I visited a builder of carton-packing machines this week. They need a 400 W AC servo motor for a belt-driven lifting axis, with a holding brake, an absolute encoder and the toothed pulley fitted. They take 20,000 a year.

**Performance.** 1.27 Nm lasting at 3000 rpm, 3.82 Nm peak, 5000 rpm at most. With power off, the brake must hold the full rated torque. The encoder gives 19 bits a turn and keeps counting turns with the machine off.

**Supplies, all in their cabinet.** 200 V class amplifier (2.9 A lasting, 8.7 A peak), 24 V that can sag by a tenth, 5 V and a 3.6 V cell.

**Mounting.** A 6 mm aluminium plate, 250 mm square, with a 50 mm bore and four M5 threads on a 70 mm circle. Shaft 14 h6, 30 mm long from the mounting face, with a 5 mm key. The belt is AT5, 10 mm wide, on 30 teeth, 19.5 mm in front of the mounting face. Their driven pulley guides the belt's outer edge. The shaft sees 200 N of belt pull and 70 N of thrust toward the motor.

**Room.** 195 mm behind the mounting face and 40 mm in front. The body stays within a 70 mm square; on one side, cable outlets may reach 50 mm from the shaft axis. The motor rides on a carriage, so 2.8 kg at most with its pulley.

**Surroundings.** 40 °C air, and hosing at cleaning time: IP55. Most of their warranty returns are wet motors and torn leads, so each lead must take a 50 N tug. Fitters change motors on site: bolts reached from behind with a plain key, pulley fitted from the front.

**Money.** They will switch at 180 euros, so our works cost must stay under 110.

**Our side.** We are a small-motor works. Our casting tools open along one line, without side slides. Materials come from the stock list, which has no special brake or magnet-iron grades.

# The design

## What reaches the shaft

1.27 Nm at 3000 rpm (314 rad/s) is 399 W. Thirty teeth at 5 mm pitch put the belt at a radius of 23.9 mm, so the 3.82 Nm peak pulls with 160 N, inside the 200 N given. The other load cases are 70 N of thrust, a hanging load with the power off, lasting torque in 40 °C air, and a 50 N tug on each lead.

## A body that lets a key reach the bolts

The M5 bolts sit 24.75 mm from each centre line. A round body clear of their heads could be about 61 mm across. Around a 56 mm stator that leaves 2.5 mm, with no room for a joint screw. I take a 62 mm square with a groove along each corner, starting 19.5 mm from the centre lines. An 8.5 mm head clears it by 0.7 mm, and M3 screws stand in the lobes beside the grooves.

The stator housing is 78.5 mm long. As a casting it would need draft along that length. An extrusion in 6063-T6 brings the grooves with it and is then sawn, bored, drilled, milled and painted. The front shield, centre plate, brake housing and encoder cover are die cast in A380; 80,000 castings a year carry their tools. All their cast shapes draw along the shaft, and side openings are drilled or milled, because our tools have no slides.

## Torque from a 54 mm stack

The stator bore is 31.5 mm and the stack 54 mm, so rated torque asks for 15 kPa of shear at the bore: 1.27 / (2 × 42 cm³). Teeth wound singly and then joined would hold more copper, but add a joining step and put the joints' error into a 0.45 mm air gap. With 110 euros to keep to, I use one closed ring of 108 stamped M400-50A sheets, needle wound with 47 turns of 0.53 mm wire on each of 12 teeth. Copper fills about 40 % of the slot.

I estimate 31 V per 1000 rpm. That is √3 × 31 / 104.7 = 0.51 Nm per ampere, or 1.49 Nm at 2.9 A with cold magnets. Hot, I expect 1.39 Nm at 2.9 A and 3.93 Nm at 8.7 A, less 0.07 Nm of drag. At 5000 rpm the winding gives 155 V, below the 200 V supply.

Copper loss is 3 × 2.9² × 2 ohm = 50 W cold. It leaves through the housing and the machine plate, so the stator is shrunk in. Its interference is 0.05 to 0.15 mm. Heating the housing to 165 °C opens the bore by 56 × 23e-6 × 145 = 0.19 mm. A dowel keeps the stator from turning should a hot housing let go.

The rotor has eight poles in two rows of magnets. Cogging repeats every 15 degrees, so the rows are staggered by 7.5. Both core packs use the same sheets, the second pack turned over. The core's flux is steady, so 1 mm DC01 serves. The magnets are bonded and wrapped in glass tape.

## Holding the load without current

A permanent-magnet brake has no backlash, but it frees only within a band of coil current, which a hot coil and a sagging supply make hard to keep. I choose springs to hold and a coil to release. Six springs of 25 N press two friction faces at a mean radius of 19 mm. Rated torque then needs a friction of 1.27 / (2 × 150 × 0.019) = 0.22; at 0.35 the brake holds 2.0 Nm. The disc is bakelite from the stock list, so its friction has to be measured. At 21.6 V and hot, I estimate 265 N of pull across the 0.2 mm gap, against 150 N of spring.

The disc slides on a hexagonal hub with 0.08 mm of play, about 0.85 degrees.

## The rear bearing goes behind the brake

With the bearing ahead of the brake, the encoder would overhang by the brake's 34 mm more. Behind it, the code disc is 18.5 mm from the bearing's middle. The bearings stand 133 mm apart, so the belt loads the front one with 200 × 157 / 133 = 236 N. That is a 6202, fixed between a shoulder and a retaining ring; the rear 6000 floats on a wave washer. The C45 shaft bends most at the undercut beside the front bearing: at most 200 N × 24 mm over 306 mm³, or 16 MPa.

## Nineteen bits beside a brake coil

A magnetic sensor would have to split one pole pair into 524,288 steps, close to the brake's stray field. An optical disc with 256 lines needs 2048 steps a line. Thrust can move the shaft back by a little over 0.2 mm, so the disc runs 1 mm from its receiver. A small magnet on the hub counts turns on the 3.6 V cell.

## Water and torn leads

O-rings of 1 mm, squeezed by a fifth, seal the four housing joints. Beaded gaskets seal the three lead outlets, and brass sleeves set their squeeze. Each lead passes a rubber bush, with a crimped ferrule behind it to take the tug. The moulded power outlet reaches 44 mm from the axis. Its lead leaves forward and has to turn off along the side, where it stays within 37.3 + 3.5 = 41 mm of the axis.

An encoder lead that left square to the side would need room to bend beyond the 50 mm allowed. So it has a second hood from the power outlet's tool, facing rearward because the brake outlet stands in front of it. Its mouth is 163 mm behind the mounting face. From there the 7 mm lead can turn across the back in a 28 mm bend, four times its own thickness, and reaches 163 + 28 + 3.5 = 194.5 mm.

The brake lead's plug hangs close beside the body, where hosing would fill an open one. It is a screwed M8 plug, sealed to IP67 once it is on its socket. The power and encoder leads end only 500 mm away, still within reach of the hose, so their plugs must be sealed to IP67 as well.

## A pulley that goes on last

The pulley's 53 mm rim cannot pass the 50 mm bore, so it goes on from the front after bolting. Its two set screws lie in tooth gaps on the belt line, clear of the plate. One rim, on the motor side, is enough, because the driven pulley guides the other edge. The toothed body is sintered, which forms teeth and keyway in one stroke; hobbing 20,000 would cost more.

## Pressing without crushing the front bearing

Pressing on the brake hub may take 5.6 kN, more than a 6202 bears along its axis. So the motor is built on its rotor, with the shaft standing on its bare output end. The front shield and wound stator go on first, then the centre plate, which keeps brake dust from the winding. It must precede the hub, whose 24.9 mm corners cannot pass its 14.8 mm bore. The brake is tried on a dummy hub, closed into its housing with the rear bearing, and pressed on with 24 V applied. Encoder, cover, key and pulley follow. Four screws open the cover for encoder service; the winding and its connection board are replaced together.

## Check against the brief

- **Rated torque:** to be tested with the shaft's lip seal in; 1.32 Nm expected hot, before that seal's drag.
- **Peak torque:** to be tested in the same state; 3.86 Nm expected before the lip seal's drag, a margin of only 1 %, so I must work out more turns before release; a longer stack would push the encoder lead past the 195 mm allowed.
- **5000 rpm:** to be tested; 155 V expected.
- **Brake holding and release at 21.6 V:** to be tested, for the bakelite's friction and the sintered steel's magnetic pull. A friction below 0.22 would call for stronger springs, which the coil must still lift. Before it holds the full torque, the belt can move 0.35 mm through the hub's backlash and 0.2 mm more through the armature's play on its spacers.
- **19 bits and turn count:** to be tested.
- **Shaft loads:** met; 236 N and the 70 N of thrust on a front bearing rated for about 7.7 kN. Peak torque adds some twist to the shaft's 16 MPa; even tripled for notches, that makes about 60 MPa, against roughly 250 MPa that C45 bears in fatigue.
- **Supplies:** to be tested, together with torque, brake and encoder.
- **Flange, shaft and belt line:** missed on the shaft, where a 15 mm shoulder takes up the first 4 mm in front of the face; flange (50 h7 pilot, 70 mm bolt circle) and belt line (19.5 mm) are met. Our pulley sits on the 26 mm that remain; I have to ask the buyer whether that will do.
- **Room:** met; 174 mm behind, 35 mm in front, 62 mm square, 44 mm to the outlets. The encoder lead turns across the back within 194.5 mm of the 195 allowed, but only if it bends to 28 mm right from its mouth; I have to choose a lead rated for that.
- **Mass:** met at 2.46 kg; the 2.8 kg limit leaves 0.34 kg for the lead ends and plugs that aren't drawn.
- **40 °C air:** to be tested. I expect about 128 °C in the class F winding and 100 °C at the encoder board, which therefore needs parts rated for 105 °C. A JST GH plug and socket are rated for only 85 °C, so the board has a latching pair of the same 1.25 mm pitch for 105 °C, which must keep to 7.3 mm of height above the board.
- **IP55:** missed at the shaft, whose passage has only the bearing's own seal. The shaft needs a lip seal ahead of the bearing. Its room has to be worked out, because only 3 mm lie between bearing and pulley and the circlip takes up one of them, and its drag must stay within the 0.04 Nm to spare at peak. The joints and outlets are to be tested.
- **50 N tug:** to be tested on the crimps.
- **Bolts and pulley on site:** met; the grooves are open to the rear and clear the bolt heads by 0.7 mm, and the pulley goes on from the front after bolting.
- **Works cost:** not costed; parts and labour still have to be added up against the 110 euros. The closed stator ring, castings without slides, extruded housing and sintered pulley serve it.

One more point is open: the tightest stator fits bring the housing's thin webs to about their yield. The stator's outside needs a closer tolerance than ±0.04 mm, because thicker webs would cut into the 0.7 mm that clears the bolt heads.

I have yet to draw the shaft seal into the model that follows, and I hold back its release for that, for the buyer's answer on the shaft, and for the other points and tests left open above.

design.py (build123d, millimetres) builds the pieces and their assembly, and ends with product, the parts list, where each made piece names the folder of its shop programs. Its other words: bodies: what moves as one, the first standing still; joins: how the copies of a body hold; joints: a tree, each at 0 in the pose drawn; after: joints that move first; stops: copies that meet at the end of a range; springs: their two ends; cables: drawn only; order: each copy with the way it comes from, and how far; show: about six seconds of the product at work; yearly: how many are made in a year; spec: the ratings, loads, sizes and flows of such a product; drives: what moves each axis; tools: tool points with their payload; tolerances: datums, sizes and fits that matter, by piece. Part 1 of 3:

FILE: design.py
"""400 W AC servo motor with holding brake, absolute encoder and timing pulley.

Motor coordinates: Z runs along the shaft from the mounting face to the rear,
X toward the leads and Y toward the labels.
"""
import math
from functools import cache

from build123d import *


# ---------------------------------------------------------------- frame
FRAME = 62
HALF = FRAME / 2
FLAT = 19.5                 # half the flat between two corner grooves
GROOVE_R, EDGE_R = 6, 1
HOUSING_Z, PLATE_Z, BRAKE_Z, COVER_Z, COVER_END = 12, 90.5, 94.5, 134.5, 171    # the seams
CROWN_D, CROWN_H = 46, 3    # raised round on the rear face
LOBE_A, LOBE_B = 27, 15.6   # screws stand in the lobes beside the grooves
TIES = [(i * LOBE_A, j * LOBE_B) for i in (1, -1) for j in (1, -1)]
COVER_SCREWS = [(y, x) for x, y in TIES]
M3, M3_CLEAR, M3_SEAT_D = 3, 3.4, 6
LOBE_THREAD = 9.5
PITCH = {2.5: 0.45, 3: 0.5, 4: 0.7, 5: 0.8}
RUN_OUT = 3                 # pitches of drilled hole under a blind thread
REGISTER_D, SPIGOT_H, SPIGOT_PLAY, SPIGOT_BORE = 55, 3, 0.04, 51
CORD, SEAL_AT, SEAL_W, SEAL_DEPTH = 1, 0.6, 1.3, 0.8    # O-ring groove, 20 % squeeze
LEAD_IN = 0.3
STOCK = 0.5                 # machining stock on the die castings

# ---------------------------------------------------------------- front shield: 60 class servo flange
FLANGE_T, FLANGE_CORNER_D = 6, 80
PILOT_D, PILOT_H = 49.99, SPIGOT_H      # 50 h7
BOLT_CIRCLE, BOLT_HOLE = 70, 6          # for M5 bolts
FRONT_SEAT, FRONT_DRAFT = 3.5, 1.4      # screw heads lie under the face
FRONT_BEARING, FRONT_BEARING_Z = (15, 35, 11), -1       # 6202-2RS C3
FRONT_LIP_D, FRONT_BOSS_D, FRONT_BOSS_END, FRONT_WEB = 30, 41, 13.5, 2
RING_GROOVE_D, RING_GROOVE_W, RING_T = 37, 1.6, 1.5     # DIN 472 35 x 1.5

# ---------------------------------------------------------------- stator: 12 slots, needle wound
# 47 turns a tooth, four teeth in series: 31 V per 1000 rpm and 4 ohm between leads. Hot, 2.9 A give 1.39 Nm and 8.7 A give 3.93 Nm, of which iron and seals take 0.07.
STATOR_D, STATOR_BORE, SHRINK_FIT, PACK_BAND = 56, 31.5, 0.1, 0.04      # the hot housing still grips the smallest pack
DOWEL, DOWEL_Y, DOWEL_Z, DOWEL_PLAY = (2, 4), 4, 73, 0.3    # the pack's notch slides along it into the hot housing, and stays keyed by it
NOTCH_X = HALF - DOWEL[1] - 0.2
SHEET, SHEETS, STACK_Z = 0.5, 108, 22
STACK = SHEET * SHEETS
STACK_END = STACK_Z + STACK
SLOTS, TOOTH_W, SLOT_OPEN, SLOT_R = 12, 4.2, 2, 0.5
TIP_X, NECK_X, YOKE_X = 16.5, 17.4, 24.8            # along a tooth
TOOTH_ANGLES = [(k + 0.5) * 360 / SLOTS for k in range(SLOTS)]
LOCK_D, LOCK_FIT, LOCK_DEPTH = 1.5, 0.02, 0.5       # half-sheared studs lock each sheet into the next; depth in sheet thicknesses
PEG_X, PEG_D, PEG_H, PEG_PLAY = 26, 1.4, 1.5, 0.1   # the insulators' pegs and the studs stand behind the teeth
PEG_ANGLES, LOCK_ANGLES = TOOTH_ANGLES[1::3], TOOTH_ANGLES[2::3]
LINER_T, LINER_LAP, SADDLE_R = 0.25, 2, 0.5         # the liner laps each insulator, for 2.25 of creepage to the stack
LINER_L, SADDLE_H, COIL_BORE = STACK + 2 * LINER_LAP, LINER_LAP + SADDLE_R, TOOTH_W + 2 * LINER_T
COIL_FROM, COIL_TO = NECK_X + LINER_T, YOKE_X - LINER_T
WIRE, NEEDLE_LANE, WEDGE_T = 0.53, 1.5, 1.1         # copper fills 40 % of a slot; the wedge goes where the 1.3 needle ran
INSULATOR_D, INNER_WALL, OUTER_WALL_H = 54, (16, 5.6, 6.3), 5.6     # inner wall: from, wide, high
PIN_D, PIN_L, PIN_X, PIN_Y, PIN_DEPTH, PIN_PLAY = 0.8, 6, 25.5, 1.5, 3, 0.1     # live metal stays 1.5 from the housing
STAR_D, STAR_BORE, STAR_T, STAR_HOLE = 54.4, 33, 1.2, 1.1
STAR_Z = STACK_END + INNER_WALL[2]
STAR_TOP = STAR_Z + STAR_T
PHASE_PADS = [(19.2, 5.6), (20, 0), (19.2, -5.6)]           # U, V, W
CAP_D, CAP_WALL, CAP_COLLAR_H = 54.8, 0.9, 6.5
CAP_ROOM, CAP_TROUGH, CAP_WINDOW = (48.6, 53, 1.4), 6.8, (17, 22.2, 14.6)   # over the pins: from, to, high; for the cores; over the pads: from, to, wide

# ---------------------------------------------------------------- rotor: 8 poles
POLES, STAGGER = 8, 7.5
CORE_D, CORE_BORE, RIB_W, RIB_H = 24.4, 16, 1.2, 0.6
CORE_SHEET = 1              # the core carries steady flux, so its sheets are thicker than the stator's
CORE_SHEETS = round(STACK / 2 / CORE_SHEET)         # in each of two packs
CORE_LOCK_R, CORE_LOCK_ANGLES = 10.1, (45, 135, 225, 315)
LOCK_CLEAR = 1.8            # in the end sheet: the length of the slot, and the two holes that only clear their studs
TAB_W, TAB_X, TAB_PLAY = 3, 7.2, 0.1                # a tab in the bore runs in a groove of the shaft; the second pack is turned over, which staggers it
MAGNET_T, MAGNET_EDGE, BOND = 3, 1.2, 0.03
ROTOR_D = 30.6              # over the glass tape: 0.45 of air gap
BALANCE_D, BALANCE_T = 28, 2.5

# ---------------------------------------------------------------- shaft
SHAFT_D, SHAFT_OUT, SHOULDER_Z = 13.99, 30, -4      # 14 h6 x 30
END_THREAD_D, END_THREAD = 5, 10.5
KEY, KEY_Z, KEYWAY_DEPTH = (5, 5, 20), -25, 3       # DIN 6885 C
COLLAR_D, KNURL_D, MIDDLE_D, JOURNAL_FIT = 19, 16.05, 14, 0.01
HUB_SEAT_D, HUB_Z, HUB_L, NECK_D = 12.02, 94.5, 10, 11.6            # the brake hub is pressed on
HUB_KEY, HUB_KEYWAY_DEPTH = (4, 4, 8), 2.5          # DIN 6885 A
CLIP_T, CLIP_W, FRONT_CLIP_D = 1, 1.1, 14.3         # DIN 471 15
RELIEF = 0.4                                        # undercut at each shoulder, on the diameter
REAR_BEARING, REAR_BEARING_Z = (10, 26, 8), 133.5   # 6000-2RS C3
STUB_D, STUB_Z, STUB_END = 7.99, 142, 153
STUB_FLAT_X, STUB_FLAT_W = 3.5, 5                   # clocks the encoder hub to the rotor's poles

# ---------------------------------------------------------------- centre plate but for its edge
WEB_Z, WEB_T, DUST_BORE, DUST_COLLAR_D = 0.3, 2.4, 14.8, 19
EARTH_AT, EARTH_PAD_D, EARTH_PAD_Z = (10, 18), 7, -0.2      # the pad is spot faced and masked, and the toothed washer bites into it
EARTH_BOSS_END, LUG_T, LOCK_WASHER = 5, 0.8, (3.2, 6, 0.4)

# ---------------------------------------------------------------- brake
# Six springs of 25 N on two linings at radius 19 hold 2.0 Nm at a friction of 0.35, and 1.47 Nm down to 0.26.
# Hot and at 21.6 V the coil gives 334 ampere-turns: 265 N at the new gap of 0.2, and enough to lift up to a gap of 0.33.
FIELD_D, FIELD_BORE, FIELD_L, FIELD_Z = 52, 12.5, 24, 109
FIELD_END = FIELD_Z + FIELD_L
FIELD_RELIEF = (17, 0.6)    # keeps the back clear of the rear bearing's inner ring
POCKET_IN, POCKET_OUT, POCKET_DEPTH = 26, 40, 19.5
BRAKE_R, BRAKE_ANGLES, BRAKE_SCREW, BRAKE_CLEAR, FIELD_THREAD = 23, (60, 180, 300), 2.5, 2.9, 5.2
FIELD_DOWEL, FIELD_DOWEL_ANGLE, FIELD_DOWEL_DEPTH, FIELD_DOWEL_HOLE = (2, 8), 120, 4.5, 2.2
SPRINGS, SPRING_D, SPRING_WIRE, SPRING_L, SPRING_FREE, SPRING_TURNS, SPRING_HOLE = 6, 4, 0.7, 12, 15.3, 9, 4.3
SPRING_ANGLES = [(k + 0.5) * 360 / SPRINGS for k in range(SPRINGS)]
COIL_SOCKET, COIL_SOCKET_X, COIL_MATED_H, COIL_PITCH, SOCKET_NOTCH_W = (3.5, 4.5, 4.5), 21.2, 5.6, 1.5, 4.8     # in a notch of the outer pole
BOBBIN_WALL, BOBBIN_L, BOBBIN_R, BOBBIN_PLAY, BRAKE_COIL_D = 1, 19.1, 0.4, 0.1, 39.6
GATE_NOTCH_W, GATE_NOTCH_DEPTH = 3, 0.8     # in the bobbin's front flange: it keeps the stub of the gate off the pocket's wall
GAP, ARMATURE_T, DISC_T, END_PLATE_T = 0.2, 3.8, 4, 1.9     # the spacers are graded in steps of 0.02, and picked to the measured armature and disc
ARMATURE_Z = FIELD_Z - GAP - ARMATURE_T
DISC_Z = ARMATURE_Z - DISC_T
PLATE_BORE, END_PLATE_D = 32, 53
DISC_D, LINING_BORE, DISC_RELIEF, DISC_BOSS_D, DISC_BOSS_H = 41, 35, 0.3, 30, 2
HEX, HEX_R, HEX_PLAY, HEX_LEAD_IN = 22, 1.5, 0.08, 0.5      # 0.85 degrees of backlash
HUB_BORE, HUB_KEYWAY_TO = 12, 7.8
SPACER_D, SPACER_BORE, SPACER_L, SPACER_SLOT = 4, 2.6, GAP + ARMATURE_T + DISC_T, 4.2

# ---------------------------------------------------------------- brake housing and encoder cover
OUTER_DRAFT, INNER_DRAFT, CHAMBER_DRAFT = 0.8, 1.7, 2.1
REAR_WALL_T, REAR_RECESS_D, TIE_SEAT = 3.5, 52, 5
FIELD_SEAT_D, FIELD_SEAT_H, FIELD_CLEAR_D = 52.2, 3, 52.8
REAR_SEAT_D, WAVE_GAP, REAR_BOSS_D, REAR_LIP_D = 26.02, 1.2, 32, 20
REAR_SEAT_END = REAR_BEARING_Z + REAR_BEARING[2] + WAVE_GAP
BASE_Z, BASE_SCREW_R, BASE_BOSS_D, BASE_THREAD = 145, 19.5, 7, 7
COVER_WALL, COVER_EDGE_R, COVER_SEAT_Z, COVER_POCKET_R = 2.5, 2, 166.5, 3.3

# ---------------------------------------------------------------- encoder
# Three nonius tracks of 256, 255 and 240 lines, interpolated by 11 bits, give 19 bits. The lines are 0.36 apart, and the collimated lamp blurs them by 0.1 across the gap.
BASE_D, BASE_T, BASE_FLAT, BASE_BORE, BASE_COLLAR_H = 48, 2, 18, 17, 2
POST_R, POST_ANGLES, POST_D, POST_PILOT = 20.5, (60, 180, 300), 5, 1.75
GUIDE_ANGLES, GUIDE_D, GUIDE_PIN, GUIDE_HOLE = (150, 250), 3, 1.95, 2       # two pins put the board, and so the receiver, within 0.15 of the tracks
LAMP_R, LAMP_ANGLE, LAMP_Z, LAMP_TUBE_D, LAMP_TUBE_H = 14.5, 120, BASE_Z + 4.9, 7.6, 8.5
LAMP_CAN, LAMP_FLANGE, LAMP_H, LAMP_LEG = (4.7, 4), (5.4, 0.4), 5.2, 4      # TO-46 with a lens
CODE_HUB_Z, CODE_HUB_D, CODE_HUB_BORE, CODE_FLANGE, CODE_SPIGOT_D = BASE_Z + 0.5, 16, 8, (20, 1.5), 12
CODE_Z, CODE_D, CODE_T, CODE_PLAY = BASE_Z + 11, 34, 1, 0.1     # within this play the disc is centred by its tracks to 0.003 under a microscope, on its clamped hub, and bonded
CODE_SCREW_Z, CODE_SCREW_ANGLES, COUNT_MAGNET = BASE_Z + 4.5, (0, 240), (6, 2)
RECEIVER, READ_GAP = (5, 5, 0.9), 1         # the gap leaves room for the shaft's end play under thrust
BOARD_Z, BOARD_D, BOARD_T, BOARD_FLAT, BOARD_HOLE = CODE_Z + CODE_T + READ_GAP + RECEIVER[2], 47, 1.6, 19.5, 2.4
SOCKET_X, WAYS, WAY_PITCH, SOCKET, MATED_H = 14.5, 9, 1.25, (4.25, 14.5, 4.05), 7.3     # the most that the pair may take up
LAMP_PAD_R, LAMP_PITCH, LAMP_HOLE, WIRE_WAY = 21, 2.54, 0.9, (3.6, 2.5)

# ---------------------------------------------------------------- leads and their outlets
LEAD_D, BRAKE_LEAD_D, CORE_WIRE_D, GRIP = 7, 3.5, 1.6, 0.4      # the bushes are squeezed by a fifth of their wall
FERRULE, BRAKE_FERRULE = (LEAD_D, 9.2, 2), (BRAKE_LEAD_D, 5, 2)     # crimped on the jacket behind a bush, they take a pull on the lead
ENCODER_LEAD_Z = 142.5                                          # the encoder lead's cores enter the cover here
OUTLET_Z, OUTLET_L, OUTLET_W, OUTLET_H, OUTLET_WALL = 63, 24.5, 31, 12.2, 2
OUTLET_BEVEL, OUTLET_REAR_BEVEL, OUTLET_DRAFT = 5, 6, 1.5
OUTLET_SCREW_Z, OUTLET_SCREW_Y, OUTLET_SEAT, OUTLET_POCKET_R = 74, 12, 4.2, 3.3
SEAL_WASHER = (3.2, 6, 0.5)                                         # shuts the way along the outlets' screws
LIMITER_BORE, LIMITER_D, LIMITER_FIT = 3.2, 4.5, 0.08               # brass sleeves take the screws' load to the housing and set the gaskets' squeeze
GASKET_T, BEAD_W, BEAD_H = 0.8, 1, 0.2                              # only the bead is squeezed
SLEEVE_T, SLEEVE_L = 0.8, 3.3
CHANNEL_W, BUSH_W, BUSH_L, MOUTH_W, LEAD_H, OUTLET_RIB = 10, 13, 4, 9, 5.5, 1.6
WINDOW_Z, WINDOW_L, WINDOW_W = 83.3, 11, 5.5
BRAKE_LEAD_Z, BRAKE_SCREW_Y = 111, 10                               # the brake outlet's upper screw stands out behind the frame
BRAKE_WINDOW_D, SOCKET_NOTCH = 8, BRAKE_LEAD_Z + COIL_SOCKET[0] / 2 - FIELD_Z
HOOD_FROM, HOOD_TO, HOOD_W, HOOD_H, HOOD_WALL, HOOD_BEVEL = -10, 5.6, 10.8, 6.3, 1.2, 0.7       # the brake outlet, about its window
EAR_W, EAR_H = 8, 2.2
BRAKE_BAY, BRAKE_CHANNEL_W, BRAKE_MOUTH_W, BRAKE_LEAD_H = (3, 8), 5.6, 3.9, 2.5
ENCODER_MOUTH_Z = ENCODER_LEAD_Z + WINDOW_Z - OUTLET_Z              # a second power outlet, its mouth to the rear, takes the encoder lead

# ---------------------------------------------------------------- pulley: AT5, 30 teeth, for a 10 belt
TEETH, PULLEY_D, BELT_GROOVE = 30, 46.55, (3.7, 2.7, 1.1)        # groove: mouth, floor, depth
PULLEY_Z, PULLEY_HUB_D, PULLEY_HUB_L, TEETH_FROM, TEETH_W = -35, 39, 7.5, 9, 13
TEETH_TO, PULLEY_L = TEETH_FROM + TEETH_W, SHOULDER_Z - PULLEY_Z
BELT_Z = PULLEY_Z + TEETH_FROM + TEETH_W / 2
RIM_SEAT_D, PULLEY_BOSS_D, PULLEY_BORE, PULLEY_KEYWAY_TO = 41, 29, 14, 9.3
RIM_D, RIM_T, RIM_FLAT_D, RIM_FLARE, RIM_BEND = 53, 1, 46, 20, 3
RIM_BORE = RIM_SEAT_D + 0.2
RIM_SEAT_L, STAKE_D, STAKE_H, COINED_D = 1.8, 40.4, 0.6, 42.4     # the rim's inner edge is coined into a groove of its seat
SET_SCREW, SET_SCREW_ANGLES = (4, 10), (0, 22 * 360 / TEETH)      # in two tooth gaps, where a key reaches them on the mounted motor
KEY_PLAY, PULLEY_LEAD_IN = 0.1, 0.2

# ---------------------------------------------------------------- labels
FILM = 0.2
RATING_LABEL, RATING_Z = (35, 25, 1.5), 52.3
DISPOSAL_LABEL, DISPOSAL_Z = (19, 13, 2), 150.2

UP = (Align.CENTER, Align.CENTER, Align.MIN)
DOWN = (Align.CENTER, Align.CENTER, Align.MAX)
FLIP = Rot(180, 0, 0)


def tan(angle):
    return math.tan(math.radians(angle))


def polar(r, angle):
    return r * math.cos(math.radians(angle)), r * math.sin(math.radians(angle))


def cos(angle):
    return math.cos(math.radians(angle))


def half_section(corners, rounded=(), radius=1):
    """Section through (diameter, z) corners, to revolve about Z; the corners numbered in rounded get the radius."""
    with BuildSketch(Plane.XZ) as s:
        Polygon(*[(d / 2, z) for d, z in corners], align=None)
        if rounded:
            fillet([s.vertices().sort_by_distance((corners[k][0] / 2, corners[k][1], 0))[0] for k in rounded], radius)
    return s.sketch


def ring(bore, outside, z=0):
    with BuildSketch(Plane.XY.offset(z)) as s:
        Circle(outside / 2)
        Circle(bore / 2, mode=Mode.SUBTRACT)
    return s.sketch


def tapped_hole(d, depth):
    """A blind thread from z = 0 toward -Z, with the run-out and the point of its tap drill."""
    core, drilled = d - PITCH[d], depth + RUN_OUT * PITCH[d]
    with BuildPart() as p:
        revolve(half_section([(0, 0), (d, 0), (d, -depth), (core, -depth), (core, -drilled), (0, -drilled - 0.3 * core)]), Axis.Z)
    return p.part


def frame_outline(z=0):
    """The square frame with a groove at each corner, through which a key reaches the mounting bolts."""
    with BuildSketch(Plane.XY.offset(z)) as s:
        Rectangle(FRAME, FRAME)
        with GridLocations(2 * FLAT + HALF, 2 * FLAT + HALF, 2, 2):
            RectangleRounded(HALF, HALF, GROOVE_R, mode=Mode.SUBTRACT)
        fillet([v for v in s.vertices() if max(abs(v.X), abs(v.Y)) > HALF - 0.01], EDGE_R)
    return s.sketch


def frame_body(z, length, angle):
    """The frame from its parting at z over a length (negative: forward), with draft."""
    with BuildPart() as p:
        extrude(frame_outline(z), length)
        draft(p.faces().filter_by(Axis.Z, reverse=True), Plane((0, 0, z), z_dir=(0, 0, length)), angle)
    return p.part


def cast_spigot(d, face, way):
    """A spigot as cast, with stock, draft and a radius at its root; it stands on a face toward way (1 or -1)."""
    corners = [(0, 0), (d + 3.6, 0), (d + 3.6, STOCK), (d + 1.2, STOCK), (d + 0.8, SPIGOT_H + STOCK), (0, SPIGOT_H + STOCK)]
    return half_section([(d, face + way * z) for d, z in corners], (3,), 0.8)


def spigot_cut(bore, face, way):
    """What the lathe takes round a spigot that stands on a face toward way (1 or -1): face, O-ring groove, lead-in, end."""
    d, floor = bore - SPIGOT_PLAY, bore - 2 * SEAL_DEPTH
    corners = [(90, 0), (d, 0), (d, SEAL_AT), (floor, SEAL_AT), (floor, SEAL_AT + SEAL_W), (d, SEAL_AT + SEAL_W), (d, SPIGOT_H - LEAD_IN),
               (d - 2 * LEAD_IN, SPIGOT_H), (bore - 7, SPIGOT_H), (bore - 7, SPIGOT_H + 1), (90, SPIGOT_H + 1)]
    return half_section([(d, face + way * z) for d, z in corners])


def register_cut():
    """Face and bore at z = 0 that take a spigot."""
    return half_section([(0, -2), (90, -2), (90, 0), (REGISTER_D + 2 * LEAD_IN, 0), (REGISTER_D, LEAD_IN), (REGISTER_D, SPIGOT_H + STOCK), (0, SPIGOT_H + STOCK)])


# ================================================================ housings
@cache
def front_shield_casting():
    bore, top = FRONT_BEARING[1], HOUSING_Z + SPIGOT_H + STOCK
    with BuildPart() as p:
        with BuildSketch(Plane.XY.offset(-STOCK)):
            Rectangle(FRAME, FRAME)
            Circle(FLANGE_CORNER_D / 2, mode=Mode.INTERSECT)
        extrude(amount=FLANGE_T + STOCK)
        draft(p.faces().filter_by(Axis.Z, reverse=True), Plane.XY.offset(-STOCK), FRONT_DRAFT)
        add(frame_body(-STOCK, HOUSING_Z + 2 * STOCK, FRONT_DRAFT))
        revolve(cast_spigot(PILOT_D, 0, -1), Axis.Z)
        revolve(cast_spigot(REGISTER_D, HOUSING_Z, 1), Axis.Z)
        # cored bearing seat, and the ring-shaped room round its boss
        revolve(half_section([(0, -PILOT_H - STOCK), (FRONT_LIP_D - 0.6, -PILOT_H - STOCK), (FRONT_LIP_D - 1, FRONT_BEARING_Z + STOCK),
                              (bore - 1.8, FRONT_BEARING_Z + STOCK), (bore - 0.5, FRONT_BOSS_END + STOCK), (FRONT_BOSS_D, FRONT_BOSS_END + STOCK),
                              (FRONT_BOSS_D + 1.3, FRONT_WEB), (SPIGOT_BORE - 1.4, FRONT_WEB), (SPIGOT_BORE, top), (0, top)], (3, 6, 7)), Axis.Z, mode=Mode.SUBTRACT)
    return p.part


def make_front_shield():
    bore, ring_z = FRONT_BEARING[1], FRONT_BEARING_Z + FRONT_BEARING[2]
    with BuildPart() as p:
        add(front_shield_casting())
        revolve(spigot_cut(REGISTER_D, HOUSING_Z, 1), Axis.Z, mode=Mode.SUBTRACT)
        # mounting face, pilot, bearing seat and the groove of its retaining ring
        revolve(half_section([(90, 0), (PILOT_D, 0), (PILOT_D, STOCK - PILOT_H), (PILOT_D - 2 * STOCK, -PILOT_H), (FRONT_LIP_D, -PILOT_H),
                              (FRONT_LIP_D, FRONT_BEARING_Z), (bore, FRONT_BEARING_Z), (bore, ring_z), (RING_GROOVE_D, ring_z),
                              (RING_GROOVE_D, ring_z + RING_GROOVE_W), (bore, ring_z + RING_GROOVE_W), (bore, FRONT_BOSS_END - STOCK),
                              (bore + 2 * STOCK, FRONT_BOSS_END), (FRONT_BOSS_D + 2, FRONT_BOSS_END), (FRONT_BOSS_D + 2, 20), (0, 20), (0, -5), (90, -5)]),
                Axis.Z, mode=Mode.SUBTRACT)
        with PolarLocations(BOLT_CIRCLE / 2, 4, 45):
            Hole(BOLT_HOLE / 2)
        with Locations(*TIES):
            Hole(M3_CLEAR / 2)
            Cylinder(M3_SEAT_D / 2, FRONT_SEAT, align=UP, mode=Mode.SUBTRACT)
    return p.part


def make_stator_housing():
    length, step = PLATE_Z - HOUSING_Z, STACK_Z - HOUSING_Z
    with BuildPart() as p:
        extrude(frame_outline(), length)
        # the stator goes in from the rear, up to the step
        revolve(half_section([(0, 0), (REGISTER_D + 2 * LEAD_IN, 0), (REGISTER_D, LEAD_IN), (REGISTER_D, step), (STATOR_D, step),
                              (STATOR_D, length - LEAD_IN), (STATOR_D + 2 * LEAD_IN, length), (0, length)]), Axis.Z, mode=Mode.SUBTRACT)
        with Locations(*[Pos(x, y) * end for x, y in TIES for end in (FLIP, Pos(0, 0, length))]):
            add(tapped_hole(M3, LOBE_THREAD), mode=Mode.SUBTRACT)
        with BuildSketch(Plane.YZ.offset(HALF)):
            with Locations((0, WINDOW_Z - HOUSING_Z)):
                SlotOverall(WINDOW_L, WINDOW_W)
            with Locations(*[(k * OUTLET_SCREW_Y, OUTLET_SCREW_Z - HOUSING_Z) for k in (1, -1)]):
                Circle(M3 / 2)
            with Locations((DOWEL_Y, DOWEL_Z - HOUSING_Z)):
                Circle(DOWEL[0] / 2)
        extrude(amount=-10, mode=Mode.SUBTRACT)
    return p.part


@cache
def centre_plate_casting():
    t = BRAKE_Z - PLATE_Z
    low, high, back = -SPIGOT_H - STOCK, t + SPIGOT_H + STOCK, WEB_Z + WEB_T
    with BuildPart() as p:
        add(frame_body(-STOCK, t + 2 * STOCK, FRONT_DRAFT))
        revolve(cast_spigot(STATOR_D, 0, -1), Axis.Z)
        revolve(cast_spigot(REGISTER_D, t, 1), Axis.Z)
        revolve(half_section([(0, low), (SPIGOT_BORE + 1, low), (SPIGOT_BORE + 0.2, WEB_Z), (DUST_COLLAR_D + 0.4, WEB_Z), (DUST_COLLAR_D, -2), (DUST_BORE - 0.6, -2),
                              (DUST_BORE - 1, WEB_Z), (DUST_BORE - 0.6, back), (SPIGOT_BORE - 0.8, back), (SPIGOT_BORE, high), (0, high)], (2, 3, 8)), Axis.Z, mode=Mode.SUBTRACT)
        with Locations((*EARTH_AT, WEB_Z)):
            Cone(EARTH_PAD_D / 2, EARTH_PAD_D / 2 + 0.1, WEB_Z - EARTH_PAD_Z + STOCK, align=DOWN)
            Cone(EARTH_PAD_D / 2 + 0.1, EARTH_PAD_D / 2 - 0.3, EARTH_BOSS_END - WEB_Z, align=UP)
    return p.part


def make_centre_plate():
    """Joins the two housings and keeps the brake's dust from the winding."""
    with BuildPart() as p:
        add(centre_plate_casting())
        revolve(spigot_cut(STATOR_D, 0, -1), Axis.Z, mode=Mode.SUBTRACT)
        revolve(spigot_cut(REGISTER_D, BRAKE_Z - PLATE_Z, 1), Axis.Z, mode=Mode.SUBTRACT)
        Hole(DUST_BORE / 2)
        with Locations(*TIES):
            Hole(M3_CLEAR / 2)
        with Locations((*EARTH_AT, EARTH_PAD_Z)):
            Cylinder(M3 / 2, 2 * EARTH_BOSS_END, align=UP, mode=Mode.SUBTRACT)
            Cylinder(EARTH_PAD_D / 2 + STOCK, 2 * STOCK, align=DOWN, mode=Mode.SUBTRACT)
    return p.part


@cache
def brake_housing_casting():
    length, floor = COVER_Z - BRAKE_Z, FIELD_END - BRAKE_Z
    wall, top, boss = floor + REAR_WALL_T, length + SPIGOT_H + STOCK, BASE_Z - BRAKE_Z + STOCK
    mouth, seat = REGISTER_D - 0.6, REAR_SEAT_END - BRAKE_Z - STOCK
    with BuildPart() as p:
        add(frame_body(length + STOCK, -length - 2 * STOCK, OUTER_DRAFT))
        revolve(cast_spigot(REGISTER_D, length, 1), Axis.Z)
        revolve(half_section([(0, wall), (REAR_RECESS_D, wall), (REAR_RECESS_D + 0.4, top), (0, top)], (1,), 0.8), Axis.Z, mode=Mode.SUBTRACT)
        # bearing boss, and two bosses for the encoder
        with BuildSketch(Plane.XY.offset(wall)) as bosses:
            Circle(REAR_BOSS_D / 2)
            SlotCenterToCenter(2 * BASE_SCREW_R, BASE_BOSS_D + 0.6, rotation=90)
            fillet([v for v in bosses.vertices() if abs(math.hypot(v.X, v.Y) - REAR_BOSS_D / 2) < 0.01 and abs(v.Y) > 1], 2)
        extrude(amount=boss - wall, taper=2)
        fillet(p.faces().filter_by(Plane.XY).sort_by_distance((BASE_SCREW_R, 0, wall))[0].inner_wires()[0].edges(), 0.8)
        revolve(half_section([(0, -STOCK), (mouth, -STOCK), (mouth - 2 * floor * tan(CHAMBER_DRAFT), floor - STOCK), (REAR_SEAT_D - 0.5, floor - STOCK),
                              (REAR_SEAT_D - 1.6, seat), (REAR_LIP_D - 1, seat), (REAR_LIP_D - 0.6, boss), (0, boss)], (2, 4), 0.8), Axis.Z, mode=Mode.SUBTRACT)
    return p.part


brake_side = lambda z: HALF - (COVER_Z + STOCK - z) * tan(OUTER_DRAFT)
cover_side = lambda z: HALF - (z - COVER_Z + STOCK) * tan(OUTER_DRAFT)
# the drafted flat at the brake outlet, its X pointing rearward
BRAKE_FLAT = Plane((brake_side(BRAKE_LEAD_Z), 0, BRAKE_LEAD_Z - BRAKE_Z), x_dir=(tan(OUTER_DRAFT), 0, 1), z_dir=(1, 0, -tan(OUTER_DRAFT)))
BRAKE_EARS = [(0, k * BRAKE_SCREW_Y) for k in (1, -1)]
# the drafted flat at the encoder lead's hood, its X pointing forward from the mouth
COVER_FLAT = Plane((cover_side(ENCODER_MOUTH_Z), 0, ENCODER_MOUTH_Z - COVER_Z), x_dir=(tan(OUTER_DRAFT), 0, -1), z_dir=(1, 0, tan(OUTER_DRAFT)))
# (diameter, z from the floor): the chamber is bored clear of the brake, and a lead-in takes it to its seat
FIELD_SEAT = [(FIELD_CLEAR_D, -FIELD_L), (FIELD_CLEAR_D, -FIELD_SEAT_H - 1), (FIELD_SEAT_D, -FIELD_SEAT_H), (FIELD_SEAT_D, 0)]


def make_brake_housing():
    length, floor, seat, boss = (z - BRAKE_Z for z in (COVER_Z, FIELD_END, REAR_SEAT_END, BASE_Z))
    with BuildPart() as p:
        add(brake_housing_casting())
        revolve(register_cut(), Axis.Z, mode=Mode.SUBTRACT)
        revolve(spigot_cut(REGISTER_D, length, 1), Axis.Z, mode=Mode.SUBTRACT)
        # seats of the brake, the rear bearing and the encoder base
        revolve(half_section([(0, floor - FIELD_L), *[(d, floor + z) for d, z in FIELD_SEAT], (REAR_SEAT_D + 2 * LEAD_IN, floor), (REAR_SEAT_D, floor + LEAD_IN),
                              (REAR_SEAT_D, seat), (REAR_LIP_D, seat), (REAR_LIP_D, boss - LEAD_IN), (REAR_LIP_D + 2 * LEAD_IN, boss), (50, boss), (50, boss + 2), (0, boss + 2)]),
                Axis.Z, mode=Mode.SUBTRACT)
        with Locations(*[(x, y, length) for x, y in TIES]):
            CounterBoreHole(M3_CLEAR / 2, M3_SEAT_D / 2, TIE_SEAT)
        with Locations(*[(x, y, length) for x, y in COVER_SCREWS]):
            add(tapped_hole(M3, LOBE_THREAD), mode=Mode.SUBTRACT)
        with Locations(*[(0, k * BASE_SCREW_R, boss) for k in (1, -1)]):
            add(tapped_hole(M3, BASE_THREAD), mode=Mode.SUBTRACT)
        with Locations(*[(*polar(BRAKE_R, a), floor) for a in BRAKE_ANGLES]):
            Hole(BRAKE_CLEAR / 2, REAR_WALL_T + 1)
        with Locations((*polar(BRAKE_R, FIELD_DOWEL_ANGLE), floor)):
            Hole(FIELD_DOWEL_HOLE / 2, REAR_WALL_T + 1)
        with BuildSketch(BRAKE_FLAT):
            Circle(BRAKE_WINDOW_D / 2)
            with Locations(*BRAKE_EARS):
                Circle(M3 / 2)
        extrude(amount=8, both=True, mode=Mode.SUBTRACT)
    return p.part


@cache
def encoder_cover_casting():
    length, mouth = COVER_END - COVER_Z, REGISTER_D - 0.6
    roof, inside = length - COVER_WALL, CROWN_D - 2
    with BuildPart() as p:
        add(frame_body(-STOCK, length + STOCK, OUTER_DRAFT))
        # the rear edge is bevelled all round by a shallow cone
        revolve(half_section([(0, -STOCK), (80, -STOCK), (80, length - COVER_EDGE_R), (FRAME - 4, length), (0, length)]), Axis.Z, mode=Mode.INTERSECT)
        revolve(half_section([(0, roof), (CROWN_D + 2 * CROWN_H, roof), (CROWN_D + 2 * CROWN_H, length), (CROWN_D, length + CROWN_H), (0, length + CROWN_H)], (3,), 3), Axis.Z)
        revolve(half_section([(0, -STOCK), (mouth, -STOCK), (mouth - 2 * roof * tan(INNER_DRAFT), roof), (inside + 2, roof), (inside - 2 * CROWN_H + 2, roof + CROWN_H),
                              (0, roof + CROWN_H)], (2, 3, 4), 1.5), Axis.Z, mode=Mode.SUBTRACT)
        # open pockets for the screw heads
        with BuildSketch(Plane.XY.offset(COVER_SEAT_Z - COVER_Z)):
            with GridLocations(2 * (LOBE_B - COVER_POCKET_R) + 14, 2 * (LOBE_A - COVER_POCKET_R) + 14, 2, 2):
                RectangleRounded(14, 14, COVER_POCKET_R)
        extrude(amount=8, taper=-5, mode=Mode.SUBTRACT)
    return p.part


def make_encoder_cover():
    with BuildPart() as p:
        add(encoder_cover_casting())
        revolve(register_cut(), Axis.Z, mode=Mode.SUBTRACT)
        with Locations(*COVER_SCREWS):
            Hole(M3_CLEAR / 2)
        with BuildSketch(COVER_FLAT):
            with Locations((WINDOW_Z - OUTLET_Z, 0)):
                SlotOverall(WINDOW_L, WINDOW_W, rotation=90)
            with Locations(*OUTLET_SCREWS):
                Circle(M3 / 2)
        extrude(amount=8, both=True, mode=Mode.SUBTRACT)
    return p.part


# ================================================================ stator
def slot_outline():
    """One slot, centred on +X and open to the bore."""
    turn = 180 / SLOTS
    flank = [Vector(x, -TOOTH_W / 2).rotate(Axis.Z, turn) for x in (NECK_X, YOKE_X)]
    side = [(STATOR_BORE / 2 - 1, SLOT_OPEN / 2), (TIP_X, SLOT_OPEN / 2), *[(v.X, v.Y) for v in flank]]
    return [(x, -y) for x, y in side] + [(YOKE_X / cos(turn), 0)] + side[::-1]


def slot_sketch(corners):
    with BuildSketch() as s:
        Polygon(*corners, align=None)
        fillet(s.vertices().sort_by(Axis.X)[-3:], SLOT_R)
    return s.sketch


def locked_sheet(outline, thick, studs, last):
    """One sheet of a pack. The last is pierced where the others have studs, so that the packs part in the die."""
    with BuildPart() as p:
        extrude(outline, thick)
        with Locations(*studs):
            Cylinder(LOCK_D / 2, thick * (1 if last else LOCK_DEPTH), align=UP, mode=Mode.SUBTRACT)
        if not last:
            with Locations(*[(x, y, thick) for x, y in studs]):
                Cylinder((LOCK_D + LOCK_FIT) / 2, thick * LOCK_DEPTH, align=UP)
    return p.part


STATOR_STUDS = [polar(PEG_X, a) for a in LOCK_ANGLES]
PEGS = [polar(PEG_X, a) for a in PEG_ANGLES]


def stator_outline():
    # the strip comes with its insulating coat
    slot = slot_sketch(slot_outline())
    with BuildSketch() as s:
        Circle((STATOR_D + SHRINK_FIT) / 2)
        Circle(STATOR_BORE / 2, mode=Mode.SUBTRACT)
        with PolarLocations(0, SLOTS):
            add(slot, mode=Mode.SUBTRACT)
        with Locations(*PEGS):
            Circle((PEG_D + PEG_PLAY) / 2, mode=Mode.SUBTRACT)
        with Locations((NOTCH_X, DOWEL_Y)):
            RectangleRounded(2, DOWEL[0] + DOWEL_PLAY, 0.25, align=(Align.MIN, Align.CENTER), mode=Mode.SUBTRACT)
    return s.sketch


def make_stator_lamination():
    return locked_sheet(stator_outline(), SHEET, STATOR_STUDS, False)


def make_stator_end_lamination():
    return locked_sheet(stator_outline(), SHEET, STATOR_STUDS, True)


def tooth_tip(along, off):
    """A place in the slot, along the back of a tooth tip from the slot's mouth, and off it."""
    mouth, neck = (Vector(p) for p in slot_outline()[-2:-4:-1])
    way = (neck - mouth).normalized()
    place = mouth + way * along + way.rotate(Axis.Z, -90) * off
    return place.X, place.Y


def mirrored(corners):
    return [*corners, *[(x, -y) for x, y in corners[::-1]]]


def make_slot_liner():
    """Polyester film folded to the slot's back, its flanks and both tooth tips."""
    with BuildSketch() as slot:
        Polygon(*slot_outline()[1:-1], align=None)
        fillet(slot.vertices().sort_by(Axis.X)[-3:], SLOT_R)
        fillet(slot.vertices().sort_by(Axis.X)[2:4], SLOT_R)
    with BuildPart() as p:
        with BuildSketch():
            add(slot.sketch)
            add(offset(slot.sketch, -LINER_T, kind=Kind.INTERSECTION, mode=Mode.PRIVATE), mode=Mode.SUBTRACT)
            Polygon(*mirrored([tooth_tip(0, -LINER_T), tooth_tip(0, 2 * LINER_T)]), align=None, mode=Mode.SUBTRACT)
        extrude(amount=LINER_L)
    return p.part


def wedge_outline():
    head, end = COIL_FROM * cos(180 / SLOTS) + 0.7, COIL_TO / cos(180 / SLOTS) - 0.2
    return mirrored([tooth_tip(0, LINER_T), tooth_tip(1, LINER_T), tooth_tip(1, LINER_T + 0.4), (head, WEDGE_T / 2), (end, WEDGE_T / 2)])


def make_slot_wedge():
    """Its head shuts the slot and laps the liner; its blade parts the two phases."""
    with BuildPart() as p:
        with BuildSketch():
            Polygon(*wedge_outline()[::-1], align=None)
        extrude(amount=LINER_L)
    return p.part


def make_end_insulator():
    """Caps all twelve teeth and the yoke at one end; z = 0 is the face of the stack."""
    inner, wide, high = INNER_WALL
    with BuildPart() as tooth:
        with BuildSketch(Plane.YZ.offset(NECK_X)) as saddle:
            Rectangle(TOOTH_W, SADDLE_H, align=(Align.CENTER, Align.MIN))
            fillet(saddle.vertices().group_by(Axis.Y)[-1], SADDLE_R)
        extrude(amount=YOKE_X - NECK_X + 0.5)
        with BuildSketch():
            flank = (wide - TOOTH_W) / 2
            Polygon(*mirrored([(inner, -wide / 2), (NECK_X - flank, -wide / 2), (COIL_FROM, LINER_T - TOOTH_W / 2)]), align=None)
        extrude(amount=high, taper=0.6)
        # boss of the two pins
        with BuildSketch(Plane.XY.offset(SADDLE_H - SADDLE_R)):
            with Locations((COIL_TO, 0)):
                Rectangle(1, TOOTH_W - 0.1, align=(Align.MIN, Align.CENTER))
        extrude(amount=OUTER_WALL_H - SADDLE_H + SADDLE_R, taper=0.6)
    with BuildPart() as p:
        Cone(INSULATOR_D / 2, INSULATOR_D / 2 - OUTER_WALL_H * tan(0.6), OUTER_WALL_H, align=UP)
        with BuildSketch():
            RegularPolygon(YOKE_X, SLOTS, major_radius=False)
        extrude(amount=OUTER_WALL_H, taper=-0.6, mode=Mode.SUBTRACT)
        with PolarLocations(0, SLOTS, TOOTH_ANGLES[0]):
            add(tooth.part)
        with Locations(*PEGS):
            Cone(PEG_D / 2 - 0.1, PEG_D / 2, PEG_H, align=DOWN)
        with Locations(*[Pos(0, 0, OUTER_WALL_H) * place for place in PIN_PLACES]):
            Hole((PIN_D + PIN_PLAY) / 2, PIN_DEPTH)
    return p.part


def make_coil():
    """The wound wire as one body, with its two tails wrapped round the terminal pins; z = 0 is the middle of the stack."""
    length = STACK + 2 * SADDLE_H
    with BuildPart() as p:
        for x in (COIL_FROM, COIL_TO):
            build = x * tan(180 / SLOTS) - NEEDLE_LANE / 2 / cos(180 / SLOTS) - COIL_BORE / 2
            with BuildSketch(Plane.YZ.offset(x)):
                RectangleRounded(COIL_BORE + 2 * build, length + 2 * build, SADDLE_R + build)
        loft(ruled=True)
        with BuildSketch(Plane.YZ):
            RectangleRounded(COIL_BORE, length, SADDLE_R)
        extrude(amount=STATOR_D / 2, mode=Mode.SUBTRACT)
        with BuildSketch(Plane.XY.offset(STACK / 2 + OUTER_WALL_H)):
            with Locations(*[(PIN_X, k * PIN_Y) for k in (1, -1)]):
                Circle(PIN_D / 2 + WIRE)
            with Locations(*[(PIN_X, k * (PIN_Y + PIN_D / 2 + WIRE / 2 - 0.05)) for k in (1, -1)]):
                Rectangle(2, WIRE, align=(Align.MAX, Align.CENTER))
            with Locations(*[(PIN_X, k * PIN_Y) for k in (1, -1)]):
                Circle(PIN_D / 2 + 0.02, mode=Mode.SUBTRACT)
        extrude(amount=WIRE)
    return p.part


def make_terminal_pin():
    with BuildPart() as p:
        Cylinder(PIN_D / 2, PIN_L, align=UP)
    return p.part


PIN_PLACES = [Rot(0, 0, a) * Pos(PIN_X, k * PIN_Y) for a in TOOTH_ANGLES for k in (-1, 1)]


def make_connection_board():
    """Joins the twelve coils in star."""
    with BuildPart() as p:
        extrude(ring(STAR_BORE, STAR_D), STAR_T)
        with Locations(*PIN_PLACES):
            Hole(STAR_HOLE / 2)
    return p.part


def cap_room():
    """The groove over the pins, which stops at the walls of the trough."""
    inner, outer, high = CAP_ROOM
    with BuildPart() as p:
        extrude(ring(inner, outer), high)
        Box(CAP_D, CAP_TROUGH + 2 * CAP_WALL, high, align=(Align.MIN, Align.CENTER, Align.MIN), mode=Mode.SUBTRACT)
    return p.part


CAP_COLLAR_D = STAR_BORE - 0.2
CAP_BORE = CAP_COLLAR_D - 2 * CAP_WALL - 0.3


def make_terminal_cap():
    """Covers the live pins and tracks, and its collar keeps the earth core off the shaft; z = 0 lies on the connection board."""
    step, roof = CAP_ROOM[0] - 2 * CAP_WALL, CAP_ROOM[2] + CAP_WALL
    near, far, wide = CAP_WINDOW
    with BuildPart() as p:
        revolve(half_section([(CAP_BORE, -1), (CAP_COLLAR_D - 2 * LEAD_IN, -1), (CAP_COLLAR_D, LEAD_IN - 1), (CAP_COLLAR_D, 0), (CAP_D, 0), (CAP_D, roof), (step, roof), (step, CAP_WALL),
                              (CAP_COLLAR_D, CAP_WALL), (CAP_COLLAR_D - 0.15, CAP_COLLAR_H), (CAP_BORE + 0.2, CAP_COLLAR_H)], (5, 6, 7, 8), 0.4), Axis.Z)
        add(cap_room(), mode=Mode.SUBTRACT)
        # the four cores come in through a trough between two pins, to a window over their pads
        with BuildSketch():
            with Locations((near, 0)):
                RectangleRounded(far - near, wide, 0.5, align=(Align.MIN, Align.CENTER))
                Rectangle(CAP_D, CAP_TROUGH, align=(Align.MIN, Align.CENTER))
        extrude(amount=roof, mode=Mode.SUBTRACT)
    return p.part


# ================================================================ rotor
FRONT_JOURNAL, REAR_JOURNAL = FRONT_BEARING[0] + JOURNAL_FIT, REAR_BEARING[0] + JOURNAL_FIT
COLLAR_Z, KNURL_Z, KNURL_END = FRONT_BEARING_Z + FRONT_BEARING[2], STACK_Z - BALANCE_T, STACK_END + BALANCE_T + 1
HUB_KEY_Z = HUB_Z + HUB_L / 2
# (diameter, z) from the output end to the collar, and from the encoder end to the collar
SHAFT_FRONT = [(SHAFT_D - 1, -SHAFT_OUT), (SHAFT_D, 0.5 - SHAFT_OUT), (SHAFT_D, SHOULDER_Z), (FRONT_JOURNAL, SHOULDER_Z), (FRONT_JOURNAL, COLLAR_Z), (COLLAR_D, COLLAR_Z)]
SHAFT_REAR = [(STUB_D - 1, STUB_END), (STUB_D, STUB_END - 0.5), (STUB_D, STUB_Z + 0.5), (REAR_JOURNAL - 1, STUB_Z + 0.5), (REAR_JOURNAL, STUB_Z), (REAR_JOURNAL, REAR_BEARING_Z),
              (NECK_D, REAR_BEARING_Z), (NECK_D, HUB_Z + HUB_L + 1), (HUB_SEAT_D, HUB_Z + HUB_L), (HUB_SEAT_D, HUB_Z), (MIDDLE_D - 0.6, HUB_Z), (MIDDLE_D, HUB_Z - 0.3),
              (MIDDLE_D, KNURL_END + 1), (KNURL_D, KNURL_END), (KNURL_D, KNURL_Z), (COLLAR_D, KNURL_Z)]
# (diameter, front edge) of the circlip groove and the undercuts
FRONT_GROOVES = [(SHAFT_D - RELIEF, SHOULDER_Z - CLIP_W), (FRONT_CLIP_D, FRONT_BEARING_Z - CLIP_W), (FRONT_JOURNAL - RELIEF, COLLAR_Z - CLIP_W)]
REAR_GROOVES = [(REAR_JOURNAL - RELIEF, REAR_BEARING_Z), (HUB_SEAT_D - RELIEF, HUB_Z), (KNURL_D - RELIEF, KNURL_Z)]
TAB_GROOVE = (STACK_Z - 0.2, KNURL_END + 1.5)       # centres of its round ends


def make_shaft():
    with BuildPart() as p:
        revolve(half_section([(0, -SHAFT_OUT), *SHAFT_FRONT, *SHAFT_REAR[::-1], (0, STUB_END)]), Axis.Z)
        for d, z in FRONT_GROOVES + REAR_GROOVES:
            extrude(ring(d, COLLAR_D, z), CLIP_W, mode=Mode.SUBTRACT)
        with Locations(Pos(0, 0, -SHAFT_OUT) * FLIP):
            add(tapped_hole(END_THREAD_D, END_THREAD), mode=Mode.SUBTRACT)
        with BuildSketch(Plane.YZ.offset(SHAFT_D / 2 - KEYWAY_DEPTH)):
            with Locations((0, KEY_Z)):
                SlotOverall(2 * KEY[2], KEY[0], rotation=90)
        extrude(amount=KEY[1], mode=Mode.SUBTRACT)
        with BuildSketch(Plane.YZ.offset(HUB_SEAT_D / 2 - HUB_KEYWAY_DEPTH)):
            with Locations((0, HUB_KEY_Z)):
                SlotOverall(HUB_KEY[2], HUB_KEY[0], rotation=90)
        extrude(amount=HUB_KEY[1], mode=Mode.SUBTRACT)
        with BuildSketch(Plane.YZ.offset(TAB_X - TAB_PLAY)):
            with Locations((0, sum(TAB_GROOVE) / 2)):
                SlotCenterToCenter(TAB_GROOVE[1] - TAB_GROOVE[0], TAB_W, rotation=90)
        extrude(amount=TAB_W, mode=Mode.SUBTRACT)
        with BuildSketch(Plane.YZ.offset(STUB_FLAT_X)):
            with Locations((0, STUB_END)):
                SlotCenterToCenter(2 * (STUB_END - CODE_SCREW_Z), STUB_FLAT_W, rotation=90)
        extrude(amount=STUB_D, mode=Mode.SUBTRACT)
    return p.part

CORE_STUDS = [polar(CORE_LOCK_R, a) for a in CORE_LOCK_ANGLES]


def core_outline():
    with BuildSketch() as s:
        Circle(CORE_D / 2)
        with PolarLocations(CORE_D / 2, POLES, 180 / POLES - STAGGER / 2):
            RectangleRounded(2 * RIB_H, RIB_W, 0.3)
        Circle(CORE_BORE / 2, mode=Mode.SUBTRACT)
        with Locations((TAB_X, 0)):
            RectangleRounded(2, TAB_W - TAB_PLAY, 0.3, align=(Align.MIN, Align.CENTER))
    return s.sketch


def make_rotor_lamination():
    return locked_sheet(core_outline(), CORE_SHEET, CORE_STUDS, False)


def make_rotor_end_lamination():
    """A hole grips one stud and a radial slot the opposite one; the other two stand clear, so that the pitch of the studs cannot bind."""
    with BuildPart() as p:
        with BuildSketch():
            add(core_outline())
            with Locations(CORE_STUDS[0]):
                Circle(LOCK_D / 2, mode=Mode.SUBTRACT)
            with Locations(CORE_STUDS[2]):
                SlotOverall(LOCK_CLEAR, LOCK_D, rotation=CORE_LOCK_ANGLES[2], mode=Mode.SUBTRACT)
            with Locations(*CORE_STUDS[1::2]):
                Circle(LOCK_CLEAR / 2, mode=Mode.SUBTRACT)
        extrude(amount=CORE_SHEET)
    return p.part


def make_magnet():
    """A crowned segment, thin at its edges, which lies between two ribs of the core."""
    r = CORE_D / 2 + BOND
    half = 180 / POLES - math.degrees((RIB_W / 2 + 0.05) / r)
    with BuildPart() as p:
        with BuildSketch():
            with BuildLine():
                ThreePointArc(polar(r, -half), (r, 0), polar(r, half))
                Line(polar(r, half), polar(r + MAGNET_EDGE, half))
                ThreePointArc(polar(r + MAGNET_EDGE, half), (CORE_D / 2 + MAGNET_T, 0), polar(r + MAGNET_EDGE, -half))
                Line(polar(r + MAGNET_EDGE, -half), polar(r, -half))
            make_face()
        extrude(amount=STACK / 2)
    return p.part


def make_magnet_wrap():
    with BuildPart() as p:
        extrude(ring(CORE_D + 2 * MAGNET_T, ROTOR_D), STACK)
    return p.part


def make_balance_ring():
    with BuildPart() as p:
        extrude(ring(CORE_BORE, BALANCE_D), BALANCE_T)
    return p.part


# ================================================================ brake
def field_blank(stock):
    """As sintered, with stock on the pole face; the lead-in at the back ends in a flat that spares the punch a feather edge."""
    d, deep = FIELD_RELIEF
    with BuildPart() as p:
        revolve(half_section([(FIELD_BORE, -stock), (POCKET_IN, -stock), (POCKET_IN, POCKET_DEPTH), (POCKET_OUT, POCKET_DEPTH), (POCKET_OUT, -stock), (FIELD_D, -stock),
                              (FIELD_D, FIELD_L - LEAD_IN), (FIELD_D - 0.3, FIELD_L - LEAD_IN), (FIELD_D - 0.3 - 2 * LEAD_IN, FIELD_L),
                              (d + deep, FIELD_L), (d, FIELD_L - deep), (FIELD_BORE, FIELD_L - deep)]), Axis.Z)
    return p.part


def make_brake_body():
    """The magnet: z = 0 is the pole face."""
    with BuildPart() as p:
        add(field_blank(0))
        with Locations(*[polar(BRAKE_R, a) for a in SPRING_ANGLES]):
            Hole(SPRING_HOLE / 2, SPRING_L - GAP)
        with Locations(*[Pos(*polar(BRAKE_R, a)) * end for a in BRAKE_ANGLES for end in (FLIP, Pos(0, 0, FIELD_L))]):
            add(tapped_hole(BRAKE_SCREW, FIELD_THREAD), mode=Mode.SUBTRACT)
        with Locations((*polar(BRAKE_R, FIELD_DOWEL_ANGLE), FIELD_L)):
            Hole(FIELD_DOWEL[0] / 2, FIELD_DOWEL_DEPTH + 1)
        with Locations((BRAKE_R, 0, 0)):
            Box(10, SOCKET_NOTCH_W, SOCKET_NOTCH, align=UP, mode=Mode.SUBTRACT)
    return p.part


BOBBIN_BORE, BOBBIN_D = POCKET_IN + 2 * BOBBIN_PLAY, POCKET_OUT - 2 * BOBBIN_PLAY
BOBBIN_CORE = BOBBIN_BORE + 2 * BOBBIN_WALL


def make_brake_bobbin():
    rim = BOBBIN_WALL - 0.1
    with BuildPart() as p:
        revolve(half_section([(BOBBIN_BORE + 0.2, 0), (BOBBIN_D, 0), (BOBBIN_D, rim), (BOBBIN_CORE, BOBBIN_WALL), (BOBBIN_CORE, BOBBIN_L - BOBBIN_WALL),
                              (BOBBIN_D, BOBBIN_L - rim), (BOBBIN_D, BOBBIN_L), (BOBBIN_BORE + 0.2, BOBBIN_L), (BOBBIN_BORE, BOBBIN_L / 2)], (3, 4), BOBBIN_R), Axis.Z)
        with BuildSketch():
            with Locations((BOBBIN_D / 2, 0)):
                RectangleRounded(2 * GATE_NOTCH_DEPTH, GATE_NOTCH_W, BOBBIN_R)
        extrude(amount=BOBBIN_WALL, mode=Mode.SUBTRACT)
    return p.part


def make_brake_coil():
    """1650 turns of 0.22 wire, 79 ohm, as one body."""
    with BuildPart() as p:
        extrude(ring(BOBBIN_CORE, BRAKE_COIL_D, BOBBIN_WALL), BOBBIN_L - 2 * BOBBIN_WALL)
        fillet(p.edges().filter_by(GeomType.CIRCLE), BOBBIN_R)
    return p.part


def coil_plug_nose():
    """With the rib that keys it."""
    with BuildSketch(Plane.XY.offset(1.5)) as s:
        Rectangle(2, 3.5)
        with Locations((1, 0)):
            Rectangle(0.8, 1)
    return s.sketch


def make_coil_socket():
    with BuildPart() as p:
        Box(*COIL_SOCKET, align=UP)
        extrude(coil_plug_nose(), COIL_SOCKET[2], mode=Mode.SUBTRACT)
    return p.part


def make_coil_plug():
    with BuildPart() as p:
        extrude(coil_plug_nose(), COIL_SOCKET[2] - 1.5)
        with Locations((0, 0, COIL_SOCKET[2])):
            Box(2.7, COIL_SOCKET[1], COIL_MATED_H - COIL_SOCKET[2], align=UP)
        with Locations((0, 0, COIL_MATED_H)):
            with GridLocations(1, COIL_PITCH, 1, 2):
                Hole(0.55, 1.5)
    return p.part


def make_brake_spring():
    with BuildPart() as p:
        extrude(ring(SPRING_D - 2 * SPRING_WIRE, SPRING_D), SPRING_L)
    return p.part


def make_armature():
    with BuildPart() as p:
        with BuildSketch():
            add(ring(FIELD_BORE, FIELD_D))
            with PolarLocations(BRAKE_R + 3, len(BRAKE_ANGLES), BRAKE_ANGLES[0]):
                SlotCenterToCenter(6, SPACER_SLOT, mode=Mode.SUBTRACT)
        extrude(amount=ARMATURE_T)
    return p.part


def hexagon(across):
    with BuildSketch() as s:
        RegularPolygon(across / 2, 6, major_radius=False)
        fillet(s.vertices(), HEX_R)
    return s.sketch


def hex_taper(across, grow, z, rise):
    """A lead-in: the hexagon at z, which grows by so much a side over the rise."""
    with BuildPart() as p:
        for size, high in ((across, z), (across + 2 * grow, z + rise)):
            with BuildSketch(Plane.XY.offset(high)):
                add(hexagon(size))
        loft(ruled=True)
    return p.part


def friction_disc(stock, across):
    """The lining rings and the hexagon are pressed with stock and then cut, because they set the brake's gap and its backlash."""
    low, high = -stock, DISC_T + stock
    with BuildPart() as p:
        revolve(half_section([(0, -DISC_BOSS_H), (DISC_BOSS_D - 0.2, -DISC_BOSS_H), (DISC_BOSS_D, DISC_RELIEF), (LINING_BORE - 1, DISC_RELIEF), (LINING_BORE, 0), (LINING_BORE + 0.1, low),
                              (DISC_D - 0.1, low), (DISC_D, DISC_T / 2), (DISC_D - 0.1, high), (LINING_BORE + 0.1, high), (LINING_BORE, DISC_T),
                              (LINING_BORE - 1, DISC_T - DISC_RELIEF), (0, DISC_T - DISC_RELIEF)], (2,), 0.5), Axis.Z)
        extrude(hexagon(across), DISC_T, both=True, mode=Mode.SUBTRACT)
        inset = (HEX + HEX_PLAY - across) / 2
        add(hex_taper(across, HEX_LEAD_IN + inset, HEX_LEAD_IN + inset - DISC_BOSS_H, -HEX_LEAD_IN - inset), mode=Mode.SUBTRACT)
    return p.part


def make_friction_disc():
    return friction_disc(0, HEX + HEX_PLAY)


def make_brake_end_plate():
    with BuildPart() as p:
        extrude(ring(PLATE_BORE, END_PLATE_D), END_PLATE_T)
        with Locations(*[polar(BRAKE_R, a) for a in BRAKE_ANGLES]):
            Hole(BRAKE_CLEAR / 2)
    return p.part


def make_brake_spacer():
    with BuildPart() as p:
        extrude(ring(SPACER_BORE, SPACER_D), SPACER_L)
        chamfer(p.edges().filter_by(GeomType.CIRCLE).group_by(SortBy.RADIUS)[-1], 0.1)
    return p.part


def keyed_bore(d, key_w, to):
    with BuildSketch() as s:
        Circle(d / 2)
        Rectangle(to, key_w, align=(Align.MIN, Align.CENTER))
    return s.sketch


def make_brake_hub():
    with BuildPart() as p:
        extrude(hexagon(HEX), HUB_L - HEX_LEAD_IN)
        # lead-in for the friction disc, inside a flat that spares the punch a feather edge
        add(hex_taper(HEX - 0.3, -HEX_LEAD_IN, HUB_L - HEX_LEAD_IN, HEX_LEAD_IN))
        extrude(keyed_bore(HUB_BORE, HUB_KEY[0] + KEY_PLAY, HUB_KEYWAY_TO), HUB_L, mode=Mode.SUBTRACT)
        Cone(HUB_BORE / 2 + LEAD_IN, HUB_BORE / 2, LEAD_IN, align=UP, mode=Mode.SUBTRACT)
    return p.part


# ================================================================ encoder
def footed_post(d, high):
    """Stands on the base's plate, with draft and a radius at its root."""
    root = d + 2 * (high - BASE_T) * tan(1)
    with BuildPart() as p:
        revolve(half_section([(0, 0), (root + 1.2, 0), (root + 1.2, BASE_T), (root, BASE_T), (d, high), (0, high)], (3,), 0.5), Axis.Z)
    return p.part
